Hand-over after the visit to the camera dealer, before any drawing.

They rent and sell kit to estate agents, surveyors and small film crews, and want a battery quadcopter for aerial photography under their own label. It is the 750 mm class, measured between diagonally opposite rotors. They would take 400 a year.

What they need:
- It carries a 0.4 kg stabilised camera under the nose. The camera's plate has four M3 screws on 30 x 12 mm and needs 115 mm of free height above the ground.
- 30 minutes of hover on one battery. Their chargers and spare leads are for six-cell packs, 22.2 V, with XT60 plugs. Crews change the pack by hand, and also want to charge it in the aircraft.
- Ready to fly with camera, no more than 3.2 kg. Full thrust at least twice that weight, for gusts.
- One person packs it without tools into their case, 800 x 400 x 150 mm inside. The camera unclips from its plate by hand and travels separately.
- It lands on grass and gravel: blades at least 90 mm off the ground, and no damage from a landing at 3 g.
- It holds its heading within 5 degrees in a level hover. The aircraft they rent now wander when the motors pull hard.
- Dry weather only, but it stands in full sun all day.

Money: they retail it at about 1,900 euros without camera, so parts and assembly must stay under 900.

Our side is the usual one. The shop prints, welds, saws, turns, mills and bends sheet. Within reach are foundries, plastic and rubber moulders, carbon lay-up, laser cutting, extruders, spring makers, board assemblers, and plating and anodising.

## Design

**What the aircraft has to lift**

The drawn parts add up to 2.65 kg with the battery, and I allow 0.07 kg for the wires. The camera makes it 3.12 kg, or 30.6 N, so the rotors hover at 7.65 N on average. Twice the weight asks for 15.3 N a rotor; I design for 18.5 N. A landing at 3 g puts 92 N on the feet, about 31 N each on three.

**Rotor size against tip clearance**

Hover power falls as the propeller grows. With 432 mm propellers the tips on each side pass 33 mm apart. Propellers of 380 mm would leave 85 mm, but take 432/380 = 1.14 times the power, and flight time is the tightest target.

A square X would spread that gap to 98 mm. I sweep the front arms only 30 degrees forward and the rear ones 45 degrees back. The front discs then stand 152 mm apart instead of 98, and the camera looks out between them. The price is the 33 mm at the sides.

The motors hang under the arms. The arm then stands in the slower air above the propeller, not in its wash. The lowest blade edge is still 105 mm above the ground.

**Motor and propeller**

At 4,500 rpm a rotor takes 0.46 N m. A motor wound for 250 rpm/V gives 0.038 N m an ampere, so that is 12 A, where the speed controller is limited. Loaded hover, with 8.3 N at the front rotors, needs 0.46 x 8.3 / 18.5 = 0.206 N m there, 3% over the continuous rating of 0.2. A winding of 330 rpm/V would run the same propeller faster and draw an estimated 24 A, well over the plugs' continuous 15 A.

Thrust goes from the bell through two 684 bearings and a spacer into a lip of the motor base. There is no gearing.

The blades fold. Each pulls outward with an estimated 300 N, on (14 - 5.1) x 4.5 = 40 mm2 beside its hole, or 7.5 MPa. The hole's edge sees about three times that, 23 MPa. Moist glass-filled nylon breaks near 100 and can be moulded, in two hands; a long spin test has to show its fatigue life.

**Arms that carry, cool and fold**

Folded, the rear arms lie between the frame's plates, which are 35 mm apart. That allows a tube 34 mm high. I use an oval aluminium profile, 34 x 16 x 1 mm. A round tube of 25 x 1 has about half the vertical stiffness, is 9 mm wider in the rotor's inflow, and would not take the 24 mm high speed controller. At full thrust the rear tube sees 18.5 N x 341.5 mm / 598 mm3 = 11 MPa. The controller is pressed to the tube wall by foam, and the air cools it there.

Price settles the material. Carbon plates of equal stiffness would weigh about a quarter less, but carbon plates and made-to-order oval tubes do not suit the 900 euros. The plates are 1.5 mm 7075 sheet, laser cut; the tubes are sawn 6061. All four arms share one milled root and one milled motor mount, so front and rear differ only in tube length.

**Locking an arm by hand**

Each arm turns on a steel post, with an M4 thumb screw 16 mm outboard. Friction alone is not enough: 0.4 N m from the fingers gives about 500 N of clamp, and 500 N x 0.2 x 16 mm holds 1.6 N m. A knock of 16 N at a rear motor is 6 N m. So the screw has a 7.4 mm shoulder in a round seat of the lower plate. It carries 375 N there. Toward the slot only 3 mm of its width bear, beside the slot's 4.4 mm mouth, so its 1 mm of straight flank sees about 125 MPa. The screw's 3.1 mm neck sees more: 375 N x 2.3 mm / 2.9 mm3 = 297 MPa, and 66 from the clamp. 7075 yields near 500. Three turns draw it out; it runs along a slot to a second seat and locks the arm folded. Frame posts stop the arm at both ends.

**Legs that fit the case**

With fixed legs the packed aircraft would be over 200 mm high, and the case has 150. Three folding legs stand firm on rough ground, with side feet 297 mm apart and the rear foot 355 mm behind. The knee bears on its bracket outside the hinge, so load holds the leg open; a sprung pin stops it folding in flight.

The rod is the slimmest section: 31 N x sin 43° x 83.5 mm / 6.3 mm3 = 280 MPa. 6061 yields near 275, so the 4 mm rod is 7075, near 500. The link above it is moulded nylon, with 31 N x sin 43° x 145 mm / 55 mm3 = 56 MPa beside its slots; the foot is moulded rubber.

**Battery and balance**

With a tenth in reserve, half an hour at 220 W needs 122 Wh, which is 5.5 Ah. That covers 6.5 N a rotor, not the loaded 7.65 N. A brick of 51 x 51 mm would be 147 mm long and push the plates 22 mm further apart. A long pack of 51 x 258 x 29 mm slides between them from the tail, on 3 mm rails and under foam. Its middle lies 58 mm behind the centre of thrust, so that without the camera the aircraft balances there within about 4 mm, by estimate. The camera, 148 mm ahead, moves the balance forward by 0.4 x 148 / 3.12 = 19 mm; the front rotors then hover near 8.3 N and the rear ones near 7.0. A strap holds the pack, and 26 mm stand out behind the tail posts to grip.

**Keeping the compass away from 48 A**

In the nose, beside the power board, I estimate more stray field than the earth's horizontal 20 µT. The compass therefore sits at the head of a folding mast, 80 mm above the main wires. These lie 4.2 mm apart: 2e-7 x 48 x 0.0042 / 0.08² = 6.3 µT, nearly all vertical, so a level heading barely sees it. Ahead of the mast the pair is twisted.

**Wires, covers and service**

The arm wiring runs inside the tubes, except for the last centimetre at the motor, and is tied to the root clear of the tube's mouth. The battery plugs into an XT60 on the tail; a fused second one on the deck is for charging. Canopy and deck are moulded in ASA, which stands the sun. Eight screws free the canopy, and the power board's plugs are then reached through a hatch.

**Building it**

Motors, arms, legs, deck and mast are built aside. Posts, legs and power board go on the lower plate. Each arm drops over its post and is held by its thumb screw. The upper plate closes the frame, then come deck, wiring and canopy, and last the propellers and the battery.

**Check against the brief**

- Wheelbase 750 mm: met.
- Camera: met, with the 30 x 12 mm holes and 130 mm under the screw heads.
- Mass: 3.12 kg loaded by estimate, within 3.2 by only 0.08 kg; to be weighed.
- Thrust: 74 N in all; held level with the camera in front, 68 N or 2.2 times the loaded weight, by estimate, on a full pack. Twice the weight takes about 21.4 V under load, which a nearly empty pack won't hold, so winding and current limit must be revised; to be tested.
- Hover: missed. 220 W belongs to 6.5 N a rotor; with the camera, at 7.65 N, it is about 281 W, or 23 minutes. Without the camera, at 6.7 N, it is about 229 W, or 29 minutes. A 7 Ah pack of the same kind does not cure it: the loaded aircraft comes to 3.33 kg, over the limit, and about 310 W, and 155 Wh x 0.9 / 310 W = 0.45 hours, or 27 minutes. At 3.2 kg half an hour takes 292 W x 0.5 h / 0.9 = 162 Wh. So either the pack must hold about 190 Wh a kilogram instead of 156, or the aircraft without its pack must lose 0.18 kg. Which of the two, and the new pack's size, strap and balance, have to be worked out. The model that follows has neither, and it can't be released until hover is met. The front motors already hover 3% over their continuous 0.2 N m, so they need a larger stator, or the pack further back: evenly loaded, they take 0.46 x 7.65 / 18.5 = 0.19 N m. Their heat must be measured.
- Blades 105 mm up: met.
- Case: met, about 726 x 336 x 110 mm, without tools.
- Landing at 3 g: rod at 0.56 of its yield if three feet share the load. If only two do, the link sees 83 MPa, too much for nylon warm from the sun, so it must be made deeper; legs to be drop tested at 3.2 kg.
- Heading: to be tested. Tilted 30 degrees at full current the error could reach 9 degrees, so the flight controller is set to correct the compass by the current that the power board's shunt measures.
- Battery change and charging in place: met.
- Sun: ASA chosen for it; the nylon needs a UV-stabilised grade, and the pack's heat between black plates must be worked out against its usual limit of 60 °C; to be tested. Dry weather: met; motors have only bearing shields and varnish against wet.
- Cost: not costed; parts, moulds and assembly must be priced at 400 a year before release. Aluminium instead of carbon, shared arm parts and moulded blades serve it.

Trade-offs I accept: the side legs stand level with the camera and show when it pans sideways. The lock's seat has 0.1 mm of play each way, 2.3 mm at a rear motor if the thumb screw is loose. 
The deck button cuts all drives on the ground. In flight the aircraft would fall on whoever stands below, so the power board then holds its main switch closed by itself, even if the button slips out or its wire breaks. The hold begins at 2 A through the board's shunt, where hover takes 13 A, and ends 10 seconds after the current has dropped below that; meanwhile only the radio stops the rotors. It has to be tried on the bench, with the button's wire cut, before the first flight.

design.py (build123d, millimetres) builds the pieces and their assembly, and ends with product, the parts list, where each made piece names the folder of its shop programs. Its other words: bodies: what moves as one, the first standing still; joins: how the copies of a body hold; joints: a tree, each at 0 in the pose drawn; stops: copies that meet at the end of a range; springs: their two ends; cables: drawn only; order: each copy with the way it comes from, and how far; show: about six seconds of the product at work; yearly: how many are made in a year; spec: the ratings, loads, sizes and flows of such a product; drives: what moves each axis; tools: tool points with their payload; balances: it walks, flies, swims or balances. Part 1 of 3:

FILE: design.py
"""750 mm folding quadcopter with hanging motors. The nose points to -y; the origin lies on the floor, under the point where the arms' centre lines meet."""
import functools
import math

from build123d import *


# ---------------------------------------------------------------- layout
FRONT_SWEEP, REAR_SWEEP = 30, 45  # degrees from the cross axis
FRONT_REACH, REAR_REACH = 337, 419.5  # to the motor shafts: 750 across each diagonal
FRONT_LOCK, REAR_LOCK = 89, 66  # to the thumb screws
LOCK_AT = 16  # each arm turns on a post so far inboard of its thumb screw
FRONT_PIVOT, REAR_PIVOT = FRONT_LOCK - LOCK_AT, REAR_LOCK - LOCK_AT
FRONT_FOLD, REAR_FOLD = 112, 39  # the arms swing back along the tail
BELLY, GAP = 132.5, 35  # underside of the frame, and the room between the plates
PLATE = 1.5
FLOOR = BELLY + PLATE
CEILING = FLOOR + GAP
ROOF = CEILING + PLATE
LUG_SPAN = GAP - 0.2  # an arm's root lies on the lower plate and clears the upper one
ARM_Z = FLOOR + LUG_SPAN / 2
TAP_DRILL = {2: 1.6, 2.5: 2.05, 3: 2.5, 6: 5}
CLEAR = {2.5: 2.7, 3: 3.2}
WASHER = 0.5

# ---------------------------------------------------------------- centre frame
PLATE_NOSE = [(22, -104), (84, -67)]
LOWER_EAR, UPPER_EAR = [(98, -54), (92, -33)], [(93, -56), (90, -33)]
PLATE_TAIL = [(76, -10), (75, 20), (66, 68), (43, 152), (54, 173), (45, 205), (37, 212), (35, 233)]
INLET_TONGUE, INLET_NOTCH = [(20, 238), (19, 254)], 17  # the upper plate runs on behind the deck, round the battery's socket
LOWER_EDGE, UPPER_EDGE = [*PLATE_NOSE, *LOWER_EAR, *PLATE_TAIL], [*PLATE_NOSE, *UPPER_EAR, *PLATE_TAIL, *INLET_TONGUE]
PLATE_CORNER, WINDOW_CORNER = 4, 3
LOWER_WINDOWS = [(0, 38, 26, 56), (0, 98, 26, 48), (0, 200, 26, 44), (0, -44, 32, 40), (41, -44, 20, 30), (42, 90, 20, 36), (33, 172, 14, 32)]  # x, y, width, length; mirrored
HATCH, GUARD_WALL, GUARD_LIP = (0, -41, 84, 46), 0.8, 2  # over the power board's plugs; all wires pass here, over an edge guard
UPPER_WINDOWS = [(0, 104, 22, 44), (0, 162, 22, 44), (29, 168, 8, 38), (32, 108, 12, 44), (52, 4, 22, 36),
                 HATCH, (16, 214, 18, 18)]  # under the deck's socket and switch
GIMBAL_HOLES = [(15, -90), (15, -78)]  # M3
POST_D, POST_THREAD, POST_DRILL, POST_FLATS = 6, 8, 10, (5, 6, 8)  # the flats: across, from the foot, length
NOSE_POSTS, TAIL_POST = [(0, -96), (43, -81)], (29.5, 222)
OPEN_STOP, FRONT_STOP, REAR_STOP = 26, 70, 162  # posts beside an arm, measured along it from its pivot
PIVOT_BORE, PIVOT_D, PIVOT_LEAD_IN, TOMMY_HOLE = 6, 5.95, 0.5, 2.5  # a bar in the cross hole holds the post while it is screwed down
KNOB_D, KNOB_H, KNOB_DROP, KNOB_NECK, KNOB_ROUND = 19, 5.5, 17, 7, 1.5
KNOB_FLANGE_D, KNOB_FLANGE_H, KNOB_STUD, KNOB_RELIEF_D, KNOB_RELIEF = 11, 1.5, 9.5, 3.1, 1.5
KNOB_FLUTES, FLUTE_D, FLUTE_AT, KNOB_TURNS = 8, 5, 10.6, 13
# The thumb screw is the arm's lock. Its shoulder stands in a round seat of the lower plate, and its flange clamps that plate to the root.
LOCK_D, LOCK_H, LOCK_SEAT, LOCK_SLOT, LOCK_TURNS = 7.4, PLATE - 0.2, 7.6, 4.4, 3
NUT_D, NUT_LENGTH, NUT_SUNK, NUT_THREAD, NUT_DRILL = 6, 8, 0.3, 10, 11.5  # the steel insert in the root, which brakes the thumb screw's thread

# ---------------------------------------------------------------- arms (x runs outward from the pivot, or from the motor's axis)
TUBE_H, TUBE_W, TUBE_WALL = 34, 16, 1
TUBE_START, TUBE_SHORT = 28, 25.5  # from the pivot; before the motor's axis
ROOT_SCREWS, TIP_SCREWS = (33.5, 57), (-35, -60)
TONGUE_W = TUBE_W - 2 * TUBE_WALL - 0.3  # the screws draw the tube's flat sides onto it
LUG_BACK, LUG_H, LUG_ROUND, BARREL = 8, 3, 6, 9  # the root's two lugs and the barrel between them
WEB, WEB_H, WEB_END, SPINE_H, ROOT_CORNER = 3, 31.2, 62, 6, 2.2  # the web bears the thrust, the spine a knock from the side
TIE_AT, TIE_HOLES, TIE_HOLE, TIE_W, TIE_T = 20, (4.7, 12.7), 3, 2.5, 1  # a tie holds the leads to the web, clear of the tube's mouth
COLLAR_D, COLLAR_TOP, COLLAR_H, COLLAR_FLOOR, COLLAR_CUP = 7.5, 6, 3, 0.8, 4.7
MOTOR_DROP = 8.5  # the motor's mounting face lies so far under the arm's centre line
MOTOR_PCD, PAD_H, PAD_LOBE, PAD_WAIST, PAD_SINK, PAD_SINK_D = 30, 6, 4.5, 13, 1.5, 6.2  # four M3, whose tips stay 1.5 clear of the coils
BAR_H, BAR_END, RAMP_FOOT, RAMP_TOP = 9, -65, -8, -24
BAR_STEP = TONGUE_W / 2 - (MOTOR_PCD / 2 + PAD_LOBE) * math.sqrt(2)
RIB_TOP, RIB_KNEE, RIB_END, BAR_SLOT = 17.5, -27, -31, (17, 9)

# ---------------------------------------------------------------- motor, 4008 class (z = 0 is the mounting face)
MOTOR_D, BASE_H, BASE_RIM, BASE_FLAT_D = 44.5, 4.5, 1, 36
PILOT_D, PILOT_H, LIP_D, LIP_H = 9, 1, 7.5, 1.5
VENTS, VENT_D, VENT_AT, LEAD_SLOT, LEAD_SLOT_AT = 12, 4, 19.3, 8, 16.5
BEARING_BORE, BEARING_D, BEARING_W, INNER_RING_D = 4, 9, 4, 5.6  # 684
SEAT_D, SPIGOT_D = 9.02, 42.85  # room for the retaining compound
STEM_D, STEM_END, SHOULDER_D = 11.96, -15.8, 14
STATOR_D, STATOR_BORE, STATOR_H, STATOR_TOP, TEETH, POLES, COIL = 40, 12, 8, -6.5, 18, 24, 1.5
AIR_GAP, RING_BORE, RING_TOP, RING_H = 0.25, 42.9, -5.3, 11
CAP_FACE, CAP_SEAT_D, CAP_CONE, CAP_RIM, CAP_FLOOR, CAP_COLLAR_D = -21.5, 20, 1, 1.5, -17, 5.4
SPIGOT_H, SPIGOT_BORE, CAP_VENTS, CAP_VENT_D, CAP_VENT_AT = 1.7, 40.5, 6, 8, 15
SHAFT_HEAD_D, SHAFT_HEAD_H, SHAFT_PRESS, SHAFT_THREAD, SHAFT_DRILL = 5.95, 1.5, 4.03, 5.5, 7
SPACER_D, SPACER_H = BEARING_D - 0.05, -STEM_END - LIP_H - 2 * BEARING_W
INNER_SPACER_D, INNER_SPACER_BORE = 5.5, 4.1
JOURNAL_D, SHAFT_END = 3.99, -LIP_H - 0.3  # the shaft slides into the bearings and ends short, so that its screw clamps the inner rings
RING_FOOT = RING_TOP - RING_H

# ---------------------------------------------------------------- propeller, 432 mm (z = 0 is the bell's face)
HUB_W, HUB_H, HUB_BOSS, HUB_CORNER, HUB_PILOT, HUB_SCREWS, BLADE_PIVOT, CLAMP_H = 14, 3, 19.5, 2, 6, 12, 17, 2
ROOT_H, NECK, BLADE_HOLE, BLADE_EDGE, CAMBER = 4.5, 6.5, 5.1, 0.8, 0.045
# A blade pulls with 300 N at full speed, on 40 mm2 beside its hole. It lies between the hub's face and a thrust washer, and can tip by 0.4 degrees only.
STUD_D, BLADE_PLAY, RECESS_D = 4.9, 0.1, 10.2  # it turns on a stud of the hub; the wave washer lies in a recess round the stud
BLADE_NOSE, BLADE_TAIL = 0.3, 0.15  # both edges are rounded
RECESS_H = WASHER - BLADE_PLAY
HUB_DEPTH = HUB_H + BLADE_PLAY + ROOT_H + WASHER
BLADE_ROWS = [  # radius, leading edge y and z, trailing edge y and z, thickness, edge thickness
    (BLADE_PIVOT + NECK, HUB_W / 2, 0, -HUB_W / 2, 0, ROOT_H, ROOT_H), (27, 7.2, 0.2, -7.9, -0.5, 4.4, 3.8), (32, 8, 1.3, -12.4, -3, 4.1, 2.2), (38, 9.5, 3, -20.5, -7, 3.6, 1.1),
    (45, 11.5, 4.4, -27.5, -10.3, 3.2, 0.9), (54, 13.5, 5.2, -28.5, -10.6, 3.1, BLADE_EDGE), (66, 14, 4.8, -27, -10, 2.9, BLADE_EDGE), (84, 13.5, 3.4, -24.5, -9.2, 2.7, BLADE_EDGE),
    (110, 12.5, 1.8, -22, -8.3, 2.4, BLADE_EDGE), (140, 11, 0, -18, -7.1, 2, BLADE_EDGE), (170, 9.5, -1.6, -14, -6.3, 1.7, BLADE_EDGE), (192, 8.5, -2.7, -11, -5.9, 1.5, BLADE_EDGE),
    (204, 7.7, -3.3, -9.3, -5.7, 1.3, BLADE_EDGE), (211, 6.3, -3.7, -7.5, -5.5, 1.2, BLADE_EDGE), (214.5, 4.2, -4.1, -5.2, -5.3, 1.1, BLADE_EDGE), (216, 2, -4.4, -3, -5, 1, BLADE_EDGE)]
ROTOR_SET = (-59, 234, -58, 233)  # where each hub stands
BLADE_SPLAY = (5, 0)  # packed, the front blades point so far outward, past the rear ones
BLADE_SET = (2, 0, 4, 0, 0, 0, 0, 0)  # how far each blade is turned on its bolt

# ---------------------------------------------------------------- legs (the bracket's origin is the hinge; the link's x runs down the leg from the knee)
LEG_TILT, LEG_FOLD, LEG_SPLAY = 43, 138, 40
LEGS_PACKED = (135, 128, LEG_FOLD)  # the rear leg folds first, and the side legs cross flat under it
SIDE_HINGE, REAR_HINGE, HINGE_DROP, KNEE = (54, 4), 156, 11, (10, 3.8)
BRACKET_W, BRACKET_H, BRACKET_ENDS, HINGE_BOSS, HINGE_HOLE = 14, 4, (-27, 14), 4.5, 3.2
FOOT_SCREWS = [(-22.5, 3.7), (-22.5, -3.7)]  # from below, through the bracket's foot
BRACKET_SCREW, BRACKET_THREAD, BRACKET_DRILL, BRACKET_TONGUE, TONGUE_ROOT, FORK_W = 2, 5.5, 6.5, 5, -16, 5.1  # the screw from above, the tongue and the fork round it
LINK_H, LINK_TOP_W, LINK_END_W, LINK_LENGTH, LINK_NOSE, LINK_ROUND, LINK_DRAFT = 7.2, 12, 10.4, 83, 3.5, 2.4, 0.6
FORK_END, GUSSET_FOOT, HEAD_END, HEAD_H, EYE, EYE_D = 7, 16, 21, 9.2, (2.5, -6), 2
# The pin in the knee is the leg's latch. A spring of 3 N holds it behind a square hook of the bracket; drawn down by its two heads, it lets the leg fold.
LATCH_AT, LATCH_D, LATCH_HEAD = 2, 3, (4, 2)
LATCH_LENGTH, LATCH_WAIST, LATCH_THREAD, LATCH_DRILL = LINK_TOP_W + 0.3, (2.2, 2.8), 3.6, 4.2
LATCH_TRAVEL, LATCH_SLOT, HOOK, HOOK_PLAY, HOOK_CORNER = 2.5, 3.2, 1, 0.05, 2.1
SPRING_D, SPRING_WIRE, SPRING_COILS, SPRING_FREE, SPRING_BORE, SPRING_SEAT = 2.5, 0.3, 12, 15.5, 2.8, 14
HEAD_WALL = 1.2  # round the pocket under the spring's bore
SPRING_LENGTH = SPRING_SEAT - LATCH_AT - LATCH_WAIST[0] / 2
GROOVE, GROOVE_W, LINK_WEB, LINK_SLOTS, LINK_SLOT = (16, 66.5), 3.8, 2, (24, 38, 52), (11, 3.2)
ROD_D, ROD_SOCKET, SOCKET_D = 4, 15, 4.1
FOOT_D, FOOT_LENGTH, FOOT_SOLE, FOOT_BORE = 7, 16, 4, 3.6
LEG_LENGTH = (BELLY - HINGE_DROP + KNEE[1] - FOOT_D / 2) / math.cos(math.radians(LEG_TILT)) + FOOT_D / 2
ROD_LENGTH = round(LEG_LENGTH - FOOT_SOLE - LINK_LENGTH + ROD_SOCKET, 1)

# ---------------------------------------------------------------- canopy (z = 0 is the top of the upper plate)
CANOPY_WALL, SHOULDER, CREASE, HEM = 1.8, 7.5, -9, -36
SKIRT = {HEM: ((23, -103), (85, -66.5)), CREASE: ((27, -121), (92.5, -81)), SHOULDER: ((20, -106), (95, -56))}  # corner of the nose and outer end, at each height
NOSE_BULGE, CROWN, CROWN_TAIL, CROWN_KNEE, CROWN_FLAT = 2.5, 24.3, 13, -61, 58
CREASE_ROUND, INNER_ROUND = 2, 0.8
CROWN_FOOT, CROWN_TOP = [(16, -92), (43, -70.5)], [(10.5, -76.5), (29.5, CROWN_KNEE)]
CANOPY_EDGE = [(95, -56), (95, -52), (93, -30), (65, 8), (46, 76), (20, 76), (10, 70)]
CANOPY_SCREWS, CROWN_SCREW, CANOPY_HOLE = [(88, -50), (57, -73), (25, -94)], (24, 67), 3
INSERT_D, INSERT_SPIGOT, INSERT_HOLE = 6, PLATE - 0.1, 4

# ---------------------------------------------------------------- deck and mast
DECK_W, DECK_L, DECK_Y, DECK_H, DECK_CORNER, DECK_BEVEL, DECK_WALL, DECK_DRAFT, DECK_ROUND = 72, 36, 214, 9, 7, 2, 1.6, 1.5, 0.8
XT60_W, XT60_D, XT60_H = 15.8, 8.2, 16  # XT60 socket
XT60_PITCH, XT60_HOLE, XT60_WALL, XT60_ENTRY, XT60_PLUG = 7.2, 4.5, 0.8, 7.5, 8  # XT60 socket
TOWER_AT, TOWER_H, TOWER_FLARE, TOWER_RIB, SOCKET_PROUD = (-18, -2), 10, 1.2, (3, 3.5), 0.8  # the rib: from the tower's middle, and across
SHROUD_PLAY = 0.4  # round the shroud of an XT60 plug, which slides down over the socket's nose
SOCKET_TOP = DECK_H + TOWER_H + SOCKET_PROUD
TOWER_STEP = SOCKET_TOP - XT60_ENTRY - 0.5
BUTTON_AT, BUTTON_HOLE, BUTTON_BOSS, WELL_D = (15.5, 3), 8.1, (12.5, 1.5), 6.2
SWITCH_DEPTH = 15  # behind its flange, through the upper plate
DECK_NOTCHES = [(-18, 10, 3.8, -1), (8.5, 20, 4.8, -1), (0, 16, 5.2, 1)]  # x, width, height, front or back: ways for the wires
DECK_BOSS, DECK_CHEEK = (11.6, 9.6), 1.2  # the mast's boss stands on the plate with two cheeks, and the main pair runs between them
DECK_RIB, DECK_RIB_H, DECK_RIB_ANGLE = 1, 2.5, 62  # its ribs pass over the wires
MAST_AT, MAST_TOP = (0, 1), 255
MAST_KEY_AT, MAST_KEY, MAST_KEY_HOLE = 3.2, (1.5, 1), (1.6, 1.2)  # a pip on the deck keeps the mast, and so the compass, from turning
MAST_FOOT_D, MAST_SHOULDER_D, MAST_SHOULDER, MAST_PIN, STUB_D = 11, 8, 6, 10.2, 5.95
KNUCKLE_TONGUE, KNUCKLE_HALF, KNUCKLE_NECK, KNUCKLE_TOP, KNUCKLE_D, KNUCKLE_PITCH, KNUCKLE_SOCKET = 2.3, 2, 3.3, 12.3, 6, 0.75, 7  # from the pin
MAST_SLOT, SLOT_FLOOR, PIN_D, PIN_EYE, MAST_FOLD = 2.5, 2.1, 1.5, 1.6, 92
SLEEVE_D, SLEEVE_H, SLEEVE_SKIRT, SLEEVE_BORE = 8, 16, 8, 6.1
SLEEVE_RINGS, SLEEVE_RING = (5, 10), (1, 0.25)  # two grooves: width, depth
SLEEVE_FREE, SLEEVE_OFF = 10, 14  # turns that free the knuckle, and that take the sleeve off its thread
MAST_PAD_D, MAST_PAD_H, MAST_CUP_D, MAST_CUP_H, MAST_CUP_DEPTH = 29, 1.6, 6, 11, 8
MAST_ROD_FOOT = ROOF + DECK_H + MAST_PIN + KNUCKLE_TOP - KNUCKLE_SOCKET
MAST_ROD_LENGTH = MAST_TOP - MAST_CUP_H + MAST_CUP_DEPTH - MAST_ROD_FOOT

# ---------------------------------------------------------------- electrics
# The pack is a long one, two stacks of three cells end to end, with a flying lead: 122 Wh in 382 cm3. It slides in from the tail, either way up, until it meets a block on two posts.
# Its end stands 26 out behind the tail posts, for finger and thumb; about 20 N draw it out.
BATTERY, BATTERY_NOSE = (51, 258, 29), 2
BATTERY_STOP, STOP_BLOCK, STOP_HOLE = (14, -11), (40, 9, 25), 6.2
BATTERY_Y = BATTERY_STOP[1] + STOP_BLOCK[1] / 2 + BATTERY[1] / 2
BATTERY_END = BATTERY_Y + BATTERY[1] / 2
GUIDE_POSTS, GUIDE_SLEEVE = [(TAIL_POST[0], 3), (TAIL_POST[0], 139.5)], (7, 33)  # sleeved, so that the pack does not chafe
STRAP_W, STRAP_T, STRAP_Z = 16, 0.8, 12  # from one tail post round the pack's end to the other, below its leads
STRIP, STRIP_X, STRIP_Y, STRIP_CORNER = (7, 230, 3), 17.5, 115, 2  # smooth rails, which lift the pack over the screw heads
BATTERY_PAD, BATTERY_PAD_Y = (30, 10, 4), (30, 191)  # foam, squeezed to 3: the two press with about 16 N
INLET_Y, INLET_SCREWS, INLET_EARS = INLET_TONGUE[-1][1] - XT60_H / 2, 13, (34, 8, 4.5)
BOARD, BOARD_Y, BOARD_HOLES, BOARD_LIFT, BOARD_CORNER = (70, 56, 1.6), -44, 45, 3.5, 3
ARM_PADS = {"front": (31, -9), "rear": (31, 9)}  # middle of each arm's socket on the power board, mirrored
CHARGE_PADS, SWITCH_PADS, LOGIC_PADS, XT60_AT = (-14.5, 14), (16, 14), (0, -24), (0, 19.5)
XT30_W, XT30_D, XT30_H, XT30_PITCH, XT30_HOLE, XT30_PIN, XT30_ENTRY = 10.2, 5.2, 7, 5, 1.8, 2, 5  # XT30 socket
MR30_W, MR30_D, MR30_H, MR30_PITCH, PHASE_AT = 13.2, 5.3, 12, 3.5, -44  # MR30 socket, under the motor mount's bar
JST_H = 6  # JST PH sockets, which the power board carries; their two plugs are left undrawn
SIGNAL_PLUG, SIGNAL_ENTRY, SIGNAL_KEY = (7, 3.4, 7), 4, (3, 0.8)  # JST GH socket
XT60_PINS = [(XT60_AT[0] + side * XT60_PITCH / 2, XT60_AT[1]) for side in (-1, 1)]
WIRE_LANE, CLIP, CLIP_WALL, CLIP_Y = 14.5, (14, 8, 6.2), 1, (57, 133)  # the tail's wires lie along the upper plate in open clips
ESC, ESC_PAD = (60, 9, 24), (40, 16, 6)  # in the tube, against the end of the root's web; foam presses it to the wall
CONTROLLER, CONTROLLER_Y, CONTROLLER_PAD, PORT_Z = (48, 36, 11), 10, (42, 24, 2), 6.5
RECEIVER, RECEIVER_Y = (16, 26, 6), 55
GPS, GPS_Y = (20, 20, 7), -76  # in the nose, with a free view of the sky through the canopy
COMPASS, COMPASS_Y, COMPASS_CORNER = (6, 8, 2), 9, 1.2  # at the mast's head, far from the power board: under the pad, behind its cup
COMPASS_SUNK, COMPASS_PLAY, COMPASS_LEAD = 0.6, 0.3, 2  # a pocket in the pad sets it fore and aft
PAIR_PITCH, TWIST_Z = 4.2, 5.2  # plus and minus of the main pair lie together; where they twist, they rise clear of the plate's windows

ON_FLOOR = (Align.CENTER, Align.CENTER, Align.MIN)
HANGING = (Align.CENTER, Align.CENTER, Align.MAX)


def turn(x, y, degrees):
    c, s = math.cos(math.radians(degrees)), math.sin(math.radians(degrees))
    return x * c - y * s, x * s + y * c


def both_sides(points):
    return [(side * x, y, *rest) for x, y, *rest in points for side in ((1, -1) if x else (1,))]


def mirrored(half):
    return [*half, *((-x, y) for x, y in reversed(half))]


def outline(points, plane=Plane.XY, corner=0):
    with BuildSketch(plane) as sketch:
        with BuildLine():
            Polyline(*points, close=True)
        make_face()
        if corner:
            fillet(sketch.vertices(), corner)
    return sketch.sketch


def half_section(points):
    return outline(points, Plane.XZ)


# Arms in the order of the rotors: heading, pivot, reach, fold, the way it folds, the way its rotor turns
ARMS = [(180 + FRONT_SWEEP, FRONT_PIVOT, FRONT_REACH, FRONT_FOLD, -1, 1), (-FRONT_SWEEP, FRONT_PIVOT, FRONT_REACH, FRONT_FOLD, 1, -1),
        (REAR_SWEEP, REAR_PIVOT, REAR_REACH, REAR_FOLD, 1, 1), (180 - REAR_SWEEP, REAR_PIVOT, REAR_REACH, REAR_FOLD, -1, -1)]
PIVOTS = [turn(pivot, 0, heading) for heading, pivot, *_ in ARMS]
LEGS = [(-SIDE_HINGE[0], SIDE_HINGE[1], 180 + LEG_SPLAY), (*SIDE_HINGE, -LEG_SPLAY), (0, REAR_HINGE, 90)]


def beside_arm(k, along, folded):
    heading, _, _, fold, way, _ = ARMS[k]
    x, y = turn(along, (TUBE_W / 2 + POST_D / 2) * (way if folded else -way), heading + way * fold * folded)
    return PIVOTS[k][0] + x, PIVOTS[k][1] + y


POSTS = [*(beside_arm(k, OPEN_STOP, False) for k in range(4)), *(beside_arm(k, (FRONT_STOP, REAR_STOP)[k // 2], True) for k in range(4)),
         *both_sides([*NOSE_POSTS, BATTERY_STOP, *GUIDE_POSTS, TAIL_POST])]
OUTLETS = [*((x, y, 90) for x, y in both_sides(ARM_PADS.values())), (*CHARGE_PADS, 180)]  # the power board's five XT30 sockets, and the way that plus points
BOARD_SCREWS = [(x * BOARD_HOLES / 2, y * BOARD_HOLES / 2) for x in (1, -1) for y in (1, -1)]
LEG_SCREWS, LEG_THREADS = ([(x + turn(u, v, heading)[0], y + turn(u, v, heading)[1]) for x, y, heading in LEGS for u, v in places] for places in ([(BRACKET_SCREW, 0)], FOOT_SCREWS))
LOWER_HOLES = {CLEAR[3]: [*POSTS, *PIVOTS, *LEG_SCREWS, *both_sides(GIMBAL_HOLES), *((x, y + BOARD_Y) for x, y in BOARD_SCREWS)]}
UPPER_HOLES = {CLEAR[3]: [*POSTS, *PIVOTS, *both_sides([(INLET_SCREWS, INLET_Y)])], INSERT_HOLE: both_sides([*CANOPY_SCREWS, CROWN_SCREW])}
MOTOR_SCREWS = [turn(MOTOR_PCD / 2, 0, 45 + 90 * k) for k in range(4)]


# ================================================================ centre frame
def plate_sketch(edge, windows, holes):
    with BuildSketch() as sketch:
        add(outline(mirrored(edge), corner=PLATE_CORNER))
        for x, y, width, length in both_sides(windows):
            with Locations((x, y)):
                RectangleRounded(width, length, WINDOW_CORNER, mode=Mode.SUBTRACT)
        for d, places in holes.items():
            with Locations(*places):
                Circle(d / 2, mode=Mode.SUBTRACT)
    return sketch.sketch


def lower_sketch():
    with BuildSketch() as sketch:
        add(plate_sketch(LOWER_EDGE, LOWER_WINDOWS, LOWER_HOLES))
        for pivot, (heading, _, _, fold, way, _) in zip(PIVOTS, ARMS):  # each thumb screw's slot, with a seat at either end
            with BuildLine(mode=Mode.PRIVATE):
                arc = CenterArc(pivot, LOCK_AT, heading, way * fold)
            SlotArc(arc, LOCK_SLOT, mode=Mode.SUBTRACT)
            with Locations(arc @ 0, arc @ 1):
                Circle(LOCK_SEAT / 2, mode=Mode.SUBTRACT)
    return sketch.sketch


def upper_sketch():
    with BuildSketch() as sketch:
        add(plate_sketch(UPPER_EDGE, UPPER_WINDOWS, UPPER_HOLES))
        with Locations((0, INLET_Y)):
            RectangleRounded(INLET_NOTCH, XT60_H + 2 * WINDOW_CORNER + 1, WINDOW_CORNER, mode=Mode.SUBTRACT)
    return sketch.sketch


def make_lower_plate():
    with BuildPart() as part:
        extrude(lower_sketch(), PLATE)
        with Locations(*LEG_THREADS):
            Hole(3 / 2)
    return part.part


def make_upper_plate():
    with BuildPart() as part:
        extrude(upper_sketch(), PLATE)
    return part.part


def post(d):
    with BuildPart() as part:
        Cylinder(d / 2, GAP, align=ON_FLOOR)
        chamfer(part.edges().filter_by(GeomType.CIRCLE), 0.3)
        with Locations(Plane.XY.offset(GAP), -Plane.XY):
            Hole(3 / 2, POST_THREAD)
            Hole(TAP_DRILL[3] / 2, POST_DRILL)
    return part.part


def make_frame_post():
    across, foot, length = POST_FLATS
    with BuildPart() as part:
        add(post(POST_D))
        with Locations((0, 0, foot)):
            with GridLocations(across + 1, 0, 2, 1):
                Box(1, POST_D, length, align=ON_FLOOR, mode=Mode.SUBTRACT)
    return part.part


def make_pivot_post():
    with BuildPart() as part:
        add(post(PIVOT_D))
        with Locations(Plane.XZ * Pos(0, GAP / 2)):
            Hole(TOMMY_HOLE / 2)
    return part.part


def make_thumb_screw():
    top, thread_foot = KNOB_H - KNOB_DROP, LOCK_H + KNOB_RELIEF
    with BuildPart() as part:
        revolve(half_section([(0, -KNOB_DROP), (KNOB_D / 2, -KNOB_DROP), (KNOB_D / 2, top), (KNOB_NECK / 2, top), (KNOB_NECK / 2, -KNOB_FLANGE_H), (KNOB_FLANGE_D / 2, -KNOB_FLANGE_H), (KNOB_FLANGE_D / 2, 0),
                              (LOCK_D / 2, 0), (LOCK_D / 2, LOCK_H - 0.3), (LOCK_D / 2 - 0.3, LOCK_H), (KNOB_RELIEF_D / 2, LOCK_H), (KNOB_RELIEF_D / 2, thread_foot), (2, thread_foot),
                              (2, KNOB_STUD - 0.5), (1.5, KNOB_STUD), (0, KNOB_STUD)]), Axis.Z)
        fillet(part.edges().filter_by(GeomType.CIRCLE).sort_by(Axis.Z)[0], KNOB_ROUND)
        with PolarLocations(FLUTE_AT, KNOB_FLUTES):
            Hole(FLUTE_D / 2)
    return part.part


# ================================================================ arms
def tube_length(span):
    return span - TUBE_START - TUBE_SHORT


def tube_holes(span):
    return [x - TUBE_START for x in (*ROOT_SCREWS, *(span + x for x in TIP_SCREWS))]


def tube_section():
    with BuildSketch(Plane.YZ) as sketch:
        SlotOverall(TUBE_H, TUBE_W, rotation=90)
        SlotOverall(TUBE_H - 2 * TUBE_WALL, TUBE_W - 2 * TUBE_WALL, rotation=90, mode=Mode.SUBTRACT)
    return sketch.sketch


def arm_tube(span):
    with BuildPart() as part:
        extrude(tube_section(), tube_length(span))
        with Locations(*(Plane.XZ * Pos(x, 0) for x in tube_holes(span))):
            Hole(CLEAR[2.5] / 2)
    return part.part


def make_front_tube():
    return arm_tube(FRONT_REACH - FRONT_PIVOT)


def make_rear_tube():
    return arm_tube(REAR_REACH - REAR_PIVOT)


def root_sketches():
    """The root from the side, by the width that each part has: lugs, spine, barrel, web."""
    lug, inner = LUG_SPAN / 2, LUG_SPAN / 2 - LUG_H
    with BuildSketch() as lugs:
        with Locations((-LUG_BACK, inner), (-LUG_BACK, -lug)):
            Rectangle(LUG_BACK + TUBE_START, LUG_H, align=Align.MIN)
    with BuildSketch() as spine:
        SlotCenterPoint((ROOT_SCREWS[1] / 2, 0), (0, 0), SPINE_H)
    with BuildSketch() as barrel:
        add([lugs.sketch, spine.sketch])
        Rectangle(BARREL, LUG_SPAN)
        Rectangle(LOCK_AT + BARREL / 2, lug, align=(Align.MIN, Align.MAX))  # the block for the thumb screw
        fillet([v for v in barrel.vertices() if -LUG_BACK + 1 < v.X < TUBE_START - 1 and abs(v.Y) < inner + 0.01], ROOT_CORNER)
    with BuildSketch() as web:
        add(barrel.sketch)
        with Locations((TUBE_START / 2, 0)):
            Rectangle(TUBE_START, LUG_SPAN)
        add(outline([(0, -WEB_H / 2), (WEB_END - 4, -WEB_H / 2), (WEB_END, -WEB_H / 2 + 4), (WEB_END, WEB_H / 2 - 4), (WEB_END - 4, WEB_H / 2), (0, WEB_H / 2)]))
        with Locations((TUBE_START + ROOT_CORNER, WEB_H / 2), (TUBE_START + ROOT_CORNER, -WEB_H / 2)):
            Circle(ROOT_CORNER, mode=Mode.SUBTRACT)  # reliefs, so that the tube's end seats on the lugs
    return {TUBE_W: lugs.sketch, TONGUE_W: spine.sketch, BARREL: barrel.sketch, WEB: web.sketch}


def make_arm_root():
    sketches = root_sketches()
    with BuildPart() as part:
        extrude(Plane.XZ * sketches.pop(TUBE_W), TUBE_W / 2, both=True)
        fillet(part.edges().filter_by(Axis.Z).group_by(Axis.X)[0], LUG_ROUND)
        for width, sketch in sketches.items():
            extrude(Plane.XZ * sketch, width / 2, both=True)
        with BuildSketch():
            with Locations((-LUG_BACK, 0)):
                Rectangle(2 * LUG_BACK + WEB_END, TUBE_W, align=(Align.MIN, Align.CENTER))
            fillet(vertices().group_by(Axis.X)[0], LUG_ROUND)
        extrude(amount=GAP, both=True, mode=Mode.INTERSECT)
        with Locations(Plane((0, 0, -LUG_SPAN / 2), x_dir=(1, 0, 0), z_dir=(0, 0, -1))):
            CounterSinkHole(PIVOT_BORE / 2, PIVOT_BORE / 2 + PIVOT_LEAD_IN, counter_sink_angle=90)
            with Locations((LOCK_AT, 0)):
                Hole(NUT_D / 2, NUT_THREAD)
                Hole(TAP_DRILL[NUT_D] / 2, NUT_DRILL)
        with Locations(*(Plane.XZ * Pos(x, 0) for x in ROOT_SCREWS)):
            Hole(2.5 / 2)
        with Locations(*(Plane.XZ * Pos(TIE_AT, z) for z in TIE_HOLES)):
            Hole(TIE_HOLE / 2)
    return part.part


def make_lead_tie():
    """Through the web's two holes and round the leads, which lie on its +y side."""
    wide, high = WEB + 2.5, TIE_HOLES[1] - TIE_HOLES[0] - TIE_T
    with BuildPart() as part:
        with BuildSketch(Plane.YZ):
            with Locations(((wide - WEB) / 2, sum(TIE_HOLES) / 2)):
                RectangleRounded(wide + 2 * TIE_T, high + 2 * TIE_T, TIE_T)
                Rectangle(wide, high, mode=Mode.SUBTRACT)
        extrude(amount=TIE_W / 2, both=True)
    return part.part


def mount_sketches():
    """The motor mount from above: its four-lobed pad, and the bar that goes into the tube."""
    with BuildSketch() as pad:
        Circle(PAD_WAIST)
        for angle in (45, 135):
            SlotCenterToCenter(MOTOR_PCD, 2 * PAD_LOBE, rotation=angle)
        lobe = (MOTOR_PCD / 2 + PAD_LOBE) * math.sqrt(0.5)
        add(outline([(0, 0), (-lobe, lobe), (BAR_STEP, TONGUE_W / 2), (BAR_STEP, -TONGUE_W / 2), (-lobe, -lobe)]))
        fillet([v for v in pad.vertices() if abs(math.hypot(v.X, v.Y) - PAD_WAIST) < 0.01], 3.5)
    with BuildSketch() as bar:
        with Locations((BAR_END, 0)):
            Rectangle(RAMP_FOOT - BAR_END, TONGUE_W, align=(Align.MIN, Align.CENTER))
        chamfer(bar.vertices().group_by(Axis.X)[0], 1)
        with Locations((sum(TIP_SCREWS) / 2, 0)):
            SlotOverall(*BAR_SLOT, mode=Mode.SUBTRACT)
    return pad.sketch, bar.sketch


def make_motor_mount():
    pad, bar = mount_sketches()
    low, high = MOTOR_DROP - BAR_H / 2, MOTOR_DROP + BAR_H / 2
    with BuildPart() as part:
        extrude(bar, high)
        extrude(outline([(BAR_END, low), (RAMP_FOOT, low), (RAMP_FOOT, PAD_H), (RAMP_TOP, high), (BAR_END, high)], Plane.XZ), TUBE_W, both=True, mode=Mode.INTERSECT)
        extrude(pad, PAD_H)
        extrude(outline([(RIB_END, low), (RAMP_FOOT, low), (RAMP_FOOT, PAD_H), (RIB_KNEE, RIB_TOP), (RIB_END, RIB_TOP)], Plane.XZ), WEB / 2, both=True)
        Hole(PILOT_D / 2)
        with Locations(*((x, y, PAD_H) for x, y in MOTOR_SCREWS)):
            CounterBoreHole(CLEAR[3] / 2, PAD_SINK_D / 2, PAD_SINK)
        with Locations(*(Plane.XZ * Pos(x, MOTOR_DROP) for x in TIP_SCREWS)):
            Hole(2.5 / 2)
    return part.part


def make_collar():
    with BuildPart() as part:
        revolve(half_section([(0, 0), (COLLAR_D / 2, 0), (COLLAR_D / 2, COLLAR_FLOOR), (COLLAR_TOP / 2, COLLAR_H), (0, COLLAR_H)]), Axis.Z)
        with Locations((0, 0, COLLAR_H)):
            CounterBoreHole(CLEAR[2.5] / 2, COLLAR_CUP / 2, COLLAR_H - COLLAR_FLOOR)
    return part.part


# ================================================================ motor
BASE_UNDER = [(STEM_D / 2 - 0.3, STEM_END), (STEM_D / 2, STEM_END + 0.3), (STEM_D / 2, STATOR_TOP), (SHOULDER_D / 2, STATOR_TOP), (SHOULDER_D / 2, -BASE_H), (MOTOR_D / 2, -BASE_H), (MOTOR_D / 2, BASE_RIM - BASE_H)]
BASE_OVER = [(PILOT_D / 2 - 0.03, PILOT_H), (PILOT_D / 2 - 0.03, 0), (BASE_FLAT_D / 2, 0), (MOTOR_D / 2, BASE_RIM - BASE_H)]
BASE_SEAT = [(SEAT_D / 2 + 0.3, STEM_END), (SEAT_D / 2, STEM_END + 0.3), (SEAT_D / 2, -LIP_H), (LIP_D / 2, -LIP_H)]
BASE_VENTS = [turn(VENT_AT, 0, 180 + 360 * k / VENTS) for k in range(1, VENTS)]
CAP_OUTSIDE = [(CAP_SEAT_D / 2, CAP_FACE), (CAP_SEAT_D / 2, CAP_FACE + CAP_CONE), (MOTOR_D / 2, RING_FOOT - CAP_RIM), (MOTOR_D / 2, RING_FOOT)]
CAP_SPIGOT = [(SPIGOT_D / 2 - 0.3, RING_FOOT + SPIGOT_H), (SPIGOT_D / 2, RING_FOOT + SPIGOT_H - 0.4), (SPIGOT_D / 2, RING_FOOT), (MOTOR_D / 2, RING_FOOT)]
SHAFT_OUTSIDE = [(JOURNAL_D / 2 - 0.2, SHAFT_END), (JOURNAL_D / 2, SHAFT_END - 0.3), (JOURNAL_D / 2, STEM_END - 0.5), (SHAFT_PRESS / 2, STEM_END - 0.5), (SHAFT_PRESS / 2, CAP_FACE),
                 (SHAFT_HEAD_D / 2, CAP_FACE), (SHAFT_HEAD_D / 2, CAP_FACE - SHAFT_HEAD_H)]


def make_motor_base():
    with BuildPart() as part:
        revolve(half_section([*BASE_UNDER, *BASE_OVER[-2::-1], (LIP_D / 2, PILOT_H), *BASE_SEAT[::-1]]), Axis.Z)
        with Locations(*BASE_VENTS):
            Hole(VENT_D / 2)
        with Locations(*MOTOR_SCREWS):
            Hole(3 / 2)
        with BuildSketch():  # the way out for the three leads
            SlotCenterPoint((-MOTOR_D / 2, 0), (-LEAD_SLOT_AT, 0), LEAD_SLOT)
        extrude(amount=-BASE_H, mode=Mode.SUBTRACT)
    return part.part


def make_bell_cap():
    with BuildPart() as part:
        revolve(half_section([(0, CAP_FACE), *CAP_OUTSIDE, *CAP_SPIGOT[-2::-1], (SPIGOT_BORE / 2, RING_FOOT + SPIGOT_H), (SPIGOT_BORE / 2, CAP_FLOOR),
                              (CAP_COLLAR_D / 2, CAP_FLOOR), (CAP_COLLAR_D / 2, STEM_END), (0, STEM_END)]), Axis.Z)
        Hole(BEARING_BORE / 2)
        with PolarLocations(CAP_VENT_AT, CAP_VENTS, 180 / CAP_VENTS):
            Hole(CAP_VENT_D / 2)
        with PolarLocations(HUB_SCREWS / 2, 2):
            Hole(3 / 2)
    return part.part


def ring(outside, bore, height, foot=0):
    with BuildPart() as part:
        with BuildSketch(Plane.XY.offset(foot)):
            Circle(outside / 2)
            Circle(bore / 2, mode=Mode.SUBTRACT)
        extrude(amount=height)
    return part.part


def make_flux_ring():
    return ring(MOTOR_D, RING_BORE, RING_H, RING_FOOT)


def make_bearing_spacer():
    return ring(SPACER_D, LIP_D, SPACER_H)


def make_inner_spacer():
    return ring(INNER_SPACER_D, INNER_SPACER_BORE, SPACER_H)


def make_motor_shaft():
    with BuildPart() as part:
        revolve(half_section([(0, SHAFT_END), *SHAFT_OUTSIDE, (0, CAP_FACE - SHAFT_HEAD_H)]), Axis.Z)
        with Locations((0, 0, SHAFT_END)):
            Hole(2 / 2, SHAFT_THREAD)
            Hole(TAP_DRILL[2] / 2, SHAFT_DRILL)
    return part.part


def make_stator():
    with BuildPart() as part:
        with BuildSketch(Plane.XY.offset(STATOR_TOP)):
            Circle(STATOR_D / 2)
            Circle(STATOR_D / 2 - 1.2, mode=Mode.SUBTRACT)
            with PolarLocations(STATOR_D / 2, TEETH, 180 / TEETH):
                Rectangle(4, 1.6, mode=Mode.SUBTRACT)
            with PolarLocations(14.5, TEETH):
                Rectangle(9.4, 2)
            Circle(10.5)
            Circle(STATOR_BORE / 2, mode=Mode.SUBTRACT)
        extrude(amount=-STATOR_H)
        with BuildSketch(Plane.XY.offset(STATOR_TOP + COIL)):  # a coil on each tooth
            with PolarLocations(14.8, TEETH):
                Trapezoid(5.8, 7, 81, rotation=90)
        extrude(amount=-STATOR_H - 2 * COIL)
    return part.part


def make_magnet_ring():
    with BuildPart() as part:
        with BuildSketch(Plane.XY.offset(STATOR_TOP)):
            Circle(RING_BORE / 2 - 0.02)
            Circle(STATOR_D / 2 + AIR_GAP, mode=Mode.SUBTRACT)
            with PolarLocations(STATOR_D / 2 + AIR_GAP, POLES):
                Rectangle(1.6, 0.8, mode=Mode.SUBTRACT)
        extrude(amount=-STATOR_H)
    return part.part


# ================================================================ propeller
HUB_HOLES = [(x, 0) for x in (-HUB_SCREWS / 2, HUB_SCREWS / 2)]
BLADE_BOLTS = [(x, 0) for x in (BLADE_PIVOT, -BLADE_PIVOT)]
BOSS_CORNER = (HUB_BOSS / 2 - HUB_CORNER - BLADE_PIVOT, HUB_W / 2 - HUB_CORNER)
BLADE_FOLD = math.degrees(math.atan2(BOSS_CORNER[1], BOSS_CORNER[0]) - math.asin((HUB_W / 2 + HUB_CORNER) / math.hypot(*BOSS_CORNER)))  # the neck meets the hub's boss


def hub_sketches():
    with BuildSketch() as bar:
        SlotCenterToCenter(2 * BLADE_PIVOT, HUB_W)
    with BuildSketch() as boss:
        RectangleRounded(HUB_BOSS, HUB_W, HUB_CORNER)
    with BuildSketch() as studs:
        with Locations(*BLADE_BOLTS):
            Circle(STUD_D / 2)
    return bar.sketch, boss.sketch, studs.sketch


def make_propeller_hub():
    bar, boss, studs = hub_sketches()
    with BuildPart() as part:
        extrude(bar, -HUB_H)
        with BuildSketch(Plane.XY.offset(-HUB_H)):
            with Locations(*BLADE_BOLTS):
                Circle(RECESS_D / 2)
        extrude(amount=RECESS_H, mode=Mode.SUBTRACT)
        extrude(boss + studs, -HUB_DEPTH)
        Hole(HUB_PILOT / 2)
        with Locations(*HUB_HOLES):
            Hole(CLEAR[3] / 2)
        with Locations(*BLADE_BOLTS):
            Hole(3 / 2)
    return part.part


def make_clamp_plate():
    with BuildPart() as part:
        extrude(hub_sketches()[0], CLAMP_H)
        with Locations(*HUB_HOLES, *BLADE_BOLTS):
            Hole(CLEAR[3] / 2)
    return part.part


def blade_line(row, hand, side):
    """Points across the blade from its trailing to its leading edge: on the upper face (side 1), the lower one (-1) or midway (0)."""
    radius, lead_y, lead_z, trail_y, trail_z, thick, edge = row
    points = []
    for s in (0, 0.2, 0.45, 0.7, 0.9, 1):
        full = math.sin(math.pi * s ** 1.6)
        arch = CAMBER * (lead_y - trail_y) * (1 - edge / thick) * 4 * s * (1 - s)
        points.append((radius - BLADE_PIVOT, hand * (trail_y + s * (lead_y - trail_y)), trail_z + s * (lead_z - trail_z) + arch + side * (edge + (thick - edge) * full) / 2))
    return points


def blade_section(row, hand):
    upper, middle, lower = (blade_line(row, hand, side) for side in (1, 0, -1))
    nose, tail = (Edge.make_line(upper[i], lower[i]) if row[-1] == ROOT_H else Edge.make_three_point_arc(upper[i], Vector(middle[i]) + (0, hand * bulge, 0), lower[i])
                  for i, bulge in ((-1, BLADE_NOSE), (0, -BLADE_TAIL)))
    steps = list(range(len(upper)))
    return Face(Wire([Edge.make_spline(upper, parameters=steps), nose, Edge.make_spline(lower[::-1], parameters=steps), tail]))


@functools.cache
def make_blade_ccw():
    with BuildPart() as part:
        loft([blade_section(row, 1) for row in BLADE_ROWS])
        with BuildSketch():
            Circle(HUB_W / 2)
            Rectangle(NECK, HUB_W, align=(Align.MIN, Align.CENTER))
            Circle(BLADE_HOLE / 2, mode=Mode.SUBTRACT)
        extrude(amount=ROOT_H / 2, both=True)
    return part.part


def make_blade_cw():
    with BuildPart() as part:
        add(make_blade_ccw())
        mirror(about=Plane.XZ, mode=Mode.REPLACE)
    return part.part


# ================================================================ legs
BRACKET_UNDER = HINGE_DROP - BRACKET_H


def on_link(u, z):
    """A point given from the hinge, outward and upward, in the link's own x and z."""
    return turn(u - KNEE[0], z - KNEE[1], 90 - LEG_TILT)


def on_bracket(x, z, fold=0):
    """A point of the link, from the hinge outward and upward, when the leg is folded so far."""
    return turn(x - on_link(0, 0)[0], z - on_link(0, 0)[1], LEG_TILT - 90 - fold)


def link_width(x, z=0):
    return LINK_TOP_W + (LINK_END_W - LINK_TOP_W) * max(x, 0) / LINK_LENGTH - 2 * abs(z) * math.tan(math.radians(LINK_DRAFT))

def under_bracket(z):
    """The x at which a line along the link, z off its axis, meets the bracket's base."""
    return (z * math.sin(math.radians(LEG_TILT)) - BRACKET_UNDER + KNEE[1]) / math.cos(math.radians(LEG_TILT))


def boss_tangent(point, side):
    """Where a line from the point touches the hinge's boss."""
    return turn(HINGE_BOSS, 0, math.degrees(math.atan2(point[1], point[0]) + side * math.acos(HINGE_BOSS / math.hypot(*point))))


GUSSET_ROOT = on_link(*boss_tangent(on_bracket(GUSSET_FOOT, -HEAD_H / 2), -1))
FORK_HEEL = (FORK_END, GUSSET_ROOT[1] + (-HEAD_H / 2 - GUSSET_ROOT[1]) * (FORK_END - GUSSET_ROOT[0]) / (GUSSET_FOOT - GUSSET_ROOT[0]))


def bracket_sketches():
    """The bracket from the side: its base, and the tongue that the leg's fork straddles, with the latch's hook outside and the folded leg's stop inside."""
    flank = -LATCH_D / 2 - HOOK_PLAY
    hook, throat, stop = on_bracket(LATCH_AT + HOOK, flank), on_bracket(under_bracket(flank), flank), on_bracket(*FORK_HEEL, LEG_FOLD)
    outer, inner = boss_tangent(hook, -1), boss_tangent(stop, 1)
    with BuildSketch() as base:
        with Locations((BRACKET_ENDS[0], BRACKET_UNDER)):
            Rectangle(BRACKET_ENDS[1] - BRACKET_ENDS[0], BRACKET_H, align=Align.MIN)
    with BuildSketch() as tongue:
        with BuildLine():
            Polyline(outer, hook, throat, (TONGUE_ROOT, BRACKET_UNDER), Vector(inner) + (Vector(stop) - Vector(inner)) * 1.1, inner)
            RadiusArc(inner, outer, -HINGE_BOSS)
        make_face()
        add(base.sketch)
        fillet([v for v in tongue.vertices() if abs(v.Y - BRACKET_UNDER) < 0.01 and BRACKET_ENDS[0] < v.X < BRACKET_ENDS[1] - 1], HOOK_CORNER)
    return base.sketch, tongue.sketch


def make_leg_bracket():
    base, tongue = bracket_sketches()
    with BuildPart() as part:
        extrude(Plane.XZ * base, BRACKET_W / 2, both=True)
        extrude(Plane.XZ * tongue, BRACKET_TONGUE / 2, both=True)
        with Locations(Plane.XZ):
            Hole(HINGE_HOLE / 2)
        with Locations(*FOOT_SCREWS):
            Hole(CLEAR[3] / 2)
        with Locations((BRACKET_SCREW, 0, HINGE_DROP)):
            Hole(3 / 2, BRACKET_THREAD)
            Hole(TAP_DRILL[3] / 2, BRACKET_DRILL)
    return part.part


def link_side():
    """The link's head from the side. The knee bears on the bracket when the leg is open."""
    half, neck = HEAD_H / 2, on_link(*turn(HINGE_BOSS, 0, 115))
    with BuildSketch() as sketch:
        with BuildLine():
            Polyline(neck, on_link(3, BRACKET_UNDER), (under_bracket(half), half), (HEAD_END, half), (HEAD_END, -half), (GUSSET_FOOT, -half), GUSSET_ROOT)
            ThreePointArc(GUSSET_ROOT, on_link(-HINGE_BOSS, 0), neck)
        make_face()
    return Plane.XZ * sketch.sketch


def latch_slot():
    with BuildSketch() as sketch:
        with Locations((LATCH_AT + LATCH_TRAVEL / 2, 0)):
            SlotOverall(LATCH_TRAVEL + LATCH_D, LATCH_SLOT)
    return Plane.XZ * sketch.sketch


def link_moulding():
    half, deep, back = HEAD_H / 2, -20, -12
    across = lambda x: outline(mirrored([(link_width(x, z) / 2, z) for z in (deep, 0, half + 1)]), Plane.YZ.offset(x))
    with BuildPart() as part:
        loft([across(back), across(0), across(HEAD_END + 1)], ruled=True)
        extrude(link_side(), LINK_TOP_W, both=True, mode=Mode.INTERSECT)
        for x, less in ((HEAD_END - 1, 0.2), (LINK_LENGTH - LINK_NOSE, 0), (LINK_LENGTH, 3.5)):  # the shank
            with BuildSketch(Plane.YZ.offset(x)):
                RectangleRounded(link_width(x) - less, LINK_H - less / 5, LINK_ROUND)
        loft(ruled=True)
        with BuildSketch():  # the fork
            with Locations((back, 0)):
                Rectangle(2 * (FORK_END - back), FORK_W)
        fork = part.pending_faces[0]
        extrude(amount=deep, taper=-LINK_DRAFT, mode=Mode.SUBTRACT)
        extrude(fork, HEAD_H, taper=-LINK_DRAFT, mode=Mode.SUBTRACT)
        extrude(latch_slot(), LINK_TOP_W, both=True, mode=Mode.SUBTRACT)
        with BuildSketch(Plane.YZ.offset(SPRING_SEAT)):  # the latch spring's bore
            Circle(SPRING_BORE / 2)
        extrude(amount=FORK_END - SPRING_SEAT - 1, taper=-LINK_DRAFT, mode=Mode.SUBTRACT)
        with BuildSketch(Plane.XY.offset(-SPRING_BORE / 2 - HEAD_WALL)):  # the head is cored from below
            with Locations(((FORK_END + GUSSET_FOOT) / 2 + 0.5, 0)):
                RectangleRounded(GUSSET_FOOT - FORK_END - 2 * HEAD_WALL - 1, FORK_W, 1)
        extrude(amount=-HEAD_H, taper=-1.5, mode=Mode.SUBTRACT)
        with BuildSketch(Plane.XY.offset(half)):
            with Locations((sum(GROOVE) / 2, 0)):
                SlotOverall(GROOVE[1] - GROOVE[0], GROOVE_W)
        extrude(amount=LINK_WEB - LINK_H / 2 - half, taper=1.5, mode=Mode.SUBTRACT)
        with BuildSketch():
            with Locations(*((x, 0) for x in LINK_SLOTS)):
                SlotOverall(*LINK_SLOT)
            with Locations((GROOVE[1] - GROOVE_W, 0)):
                Circle(LINK_SLOT[1] / 2)
        extrude(amount=-LINK_H, mode=Mode.SUBTRACT)
        with BuildSketch(Plane.YZ.offset(LINK_LENGTH - ROD_SOCKET)):  # the socket in which the rod is bonded
            Circle(SOCKET_D / 2)
        extrude(amount=ROD_SOCKET, taper=-LINK_DRAFT, mode=Mode.SUBTRACT)
    return part.part


def make_leg_link():
    with BuildPart() as part:
        add(link_moulding())
        for place, d in ((on_link(0, 0), HINGE_HOLE), (EYE, EYE_D)):
            with Locations(Plane.XZ * Pos(*place)):
                Hole(d / 2)
    return part.part


def make_latch_pin():
    end, (head_d, head_h), (waist_d, waist) = LATCH_LENGTH / 2, LATCH_HEAD, LATCH_WAIST
    with BuildPart() as part:  # the spring sits in its waist
        revolve(half_section([(0, -end - head_h), (head_d / 2, -end - head_h), (head_d / 2, -end), (LATCH_D / 2, -end), (LATCH_D / 2, -waist / 2), (waist_d / 2, -waist / 2),
                              (waist_d / 2, waist / 2), (LATCH_D / 2, waist / 2), (LATCH_D / 2, end), (0, end)]), Axis.Z)
        with Locations((0, 0, end)):
            Hole(2 / 2, LATCH_THREAD)
            Hole(TAP_DRILL[2] / 2, LATCH_DRILL)
    return part.part


def make_latch_spring():
    return ring(SPRING_D, SPRING_D - 2 * SPRING_WIRE, SPRING_LENGTH)


def rod(d, length):
    with BuildPart() as part:
        Cylinder(d / 2, length, align=ON_FLOOR)
    return part.part


def make_leg_rod():
    return rod(ROD_D, ROD_LENGTH)


def make_foot():
    with BuildPart() as part:
        Cylinder(FOOT_D / 2, FOOT_LENGTH - FOOT_D / 2, align=ON_FLOOR)
        chamfer(part.edges().sort_by(Axis.Z)[0], 0.8)
        with Locations((0, 0, FOOT_LENGTH - FOOT_D / 2)):
            Sphere(FOOT_D / 2, arc_size1=0, align=ON_FLOOR)
        with Locations(-Plane.XY):
            Hole(FOOT_BORE / 2, FOOT_LENGTH - FOOT_SOLE)
    return part.part


# ================================================================ canopy
def skirt_section(z, inset, reach, tail):
    """The nose in plan at one height, its sides drawn out to x = reach."""
    low, high = (HEM, CREASE) if z < CREASE else (CREASE, SHOULDER)
    f = (z - low) / (high - low)
    (x0, y0), (x1, y1) = ([a + f * (b - a) for a, b in zip(p, q)] for p, q in zip(SKIRT[low], SKIRT[high]))
    y_end, y0 = y0 + (y1 - y0) * (reach - x0) / (x1 - x0) + inset * 1.45, y0 + inset * 1.35
    with BuildSketch(Plane.XY.offset(z)) as sketch:
        with BuildLine():
            ThreePointArc((-x0, y0), (0, y0 - NOSE_BULGE), (x0, y0))
            Polyline((x0, y0), (reach, y_end), (reach, tail), (-reach, tail), (-reach, y_end), (-x0, y0))
        make_face()
    return sketch.sketch


def crown_section(z, inset, tail):
    f = (z - SHOULDER) / (CROWN - SHOULDER)
    (x0, y0), (x1, y1) = ([a + f * (b - a) for a, b in zip(p, q)] for p, q in zip(CROWN_FOOT, CROWN_TOP))
    return outline(mirrored([(x0 - inset * 0.45, y0 + inset * 1.35), (x1 - inset * 1.3, y1 + inset * 0.65), (x1 - inset * 1.3, tail)]), Plane.XY.offset(z))


def canopy_body(inset=0, reach=100, tail=90):
    """The faceted nose with its crown, drawn out past the canopy's edges; with an inset, the room under it."""
    with BuildPart() as crown:
        loft([crown_section(z, inset, tail) for z in (SHOULDER - 3, CROWN - inset)], ruled=True)
        extrude(outline([(CROWN_KNEE, CROWN - inset), (CROWN_FLAT, CROWN_TAIL - inset), (tail + 1, CROWN_TAIL - inset), (tail + 1, CROWN + 1), (CROWN_KNEE, CROWN + 1)], Plane.YZ), reach, both=True, mode=Mode.SUBTRACT)
    with BuildPart() as part:
        loft([skirt_section(z, inset, reach, tail) for z in (HEM - 2, CREASE, SHOULDER - inset)], ruled=True)
        add(crown.part)
        creases = [edge for edge in part.edges() if edge.center().Y < tail - 0.01 and abs(edge.center().X) < reach - 0.01 and edge.center().Z > HEM - 1.9]
        fillet(creases, INNER_ROUND if inset else CREASE_ROUND)
    return part.part


def canopy_edge():
    """All that lies inside the canopy's edges, seen from above and from the front."""
    with BuildPart() as part:
        extrude(outline(mirrored([(CANOPY_EDGE[0][0], -130), *CANOPY_EDGE])), 50, both=True)
        extrude(outline(mirrored([*((end[0], z) for z, (_, end) in SKIRT.items() if z < SHOULDER), (CANOPY_EDGE[0][0] + 0.5, SHOULDER - 3), (CANOPY_EDGE[0][0] + 0.5, CROWN + 5)]), Plane.XZ), 150, both=True, mode=Mode.INTERSECT)
    return part.part


def make_canopy():
    with BuildPart() as part:
        add(canopy_body())
        add(canopy_body(CANOPY_WALL, 105, 95), mode=Mode.SUBTRACT)
        add(canopy_edge(), mode=Mode.INTERSECT)
        with Locations(*((x, y, CROWN) for x, y in both_sides([*CANOPY_SCREWS, CROWN_SCREW]))):
            Hole(CANOPY_HOLE / 2, CROWN)
    return part.part


def insert_outside(height):
    return [(INSERT_HOLE / 2 - 0.3, -INSERT_SPIGOT), (INSERT_HOLE / 2 - 0.03, 0.3 - INSERT_SPIGOT), (INSERT_HOLE / 2 - 0.03, 0), (INSERT_D / 2, 0), (INSERT_D / 2, height)]


def insert(height):
    with BuildPart() as part:
        revolve(half_section([(0, -INSERT_SPIGOT), *insert_outside(height), (0, height)]), Axis.Z)
        Hole(2.5 / 2)
    return part.part


def make_shoulder_insert():
    return insert(SHOULDER - CANOPY_WALL)


def make_crown_insert():
    return insert(CROWN_TAIL - CANOPY_WALL)


# ================================================================ deck and mast
DECK_SCREWS = both_sides([(TAIL_POST[0], TAIL_POST[1] - DECK_Y)])


def deck_body(inset=0):
    """The deck's outside; with an inset, the room under it."""
    lean = (DECK_H - DECK_BEVEL) * math.tan(math.radians(DECK_DRAFT))
    with BuildPart() as part:
        for z, less in ((0, inset), (DECK_H - DECK_BEVEL - inset * 0.4, inset + lean), (DECK_H - inset, inset * 0.4 + lean + DECK_BEVEL)):
            with BuildSketch(Plane.XY.offset(z)):
                Rectangle(DECK_W - 2 * less, DECK_L - 2 * less)
                chamfer(vertices(), DECK_CORNER - less * 0.6)
        loft(ruled=True)
    return part.part


def deck_notch(x, width, height, side, reach):
    """A way for wires, from just inside the deck's front or back wall outward."""
    with BuildPart() as part:
        with BuildSketch(Plane.XZ.offset(-side * (DECK_L / 2 - DECK_WALL - 1))):
            with Locations((x, 0)):
                Trapezoid(width, height, 80, align=(Align.CENTER, Align.MIN))
        extrude(amount=-side * reach)
    return part.part
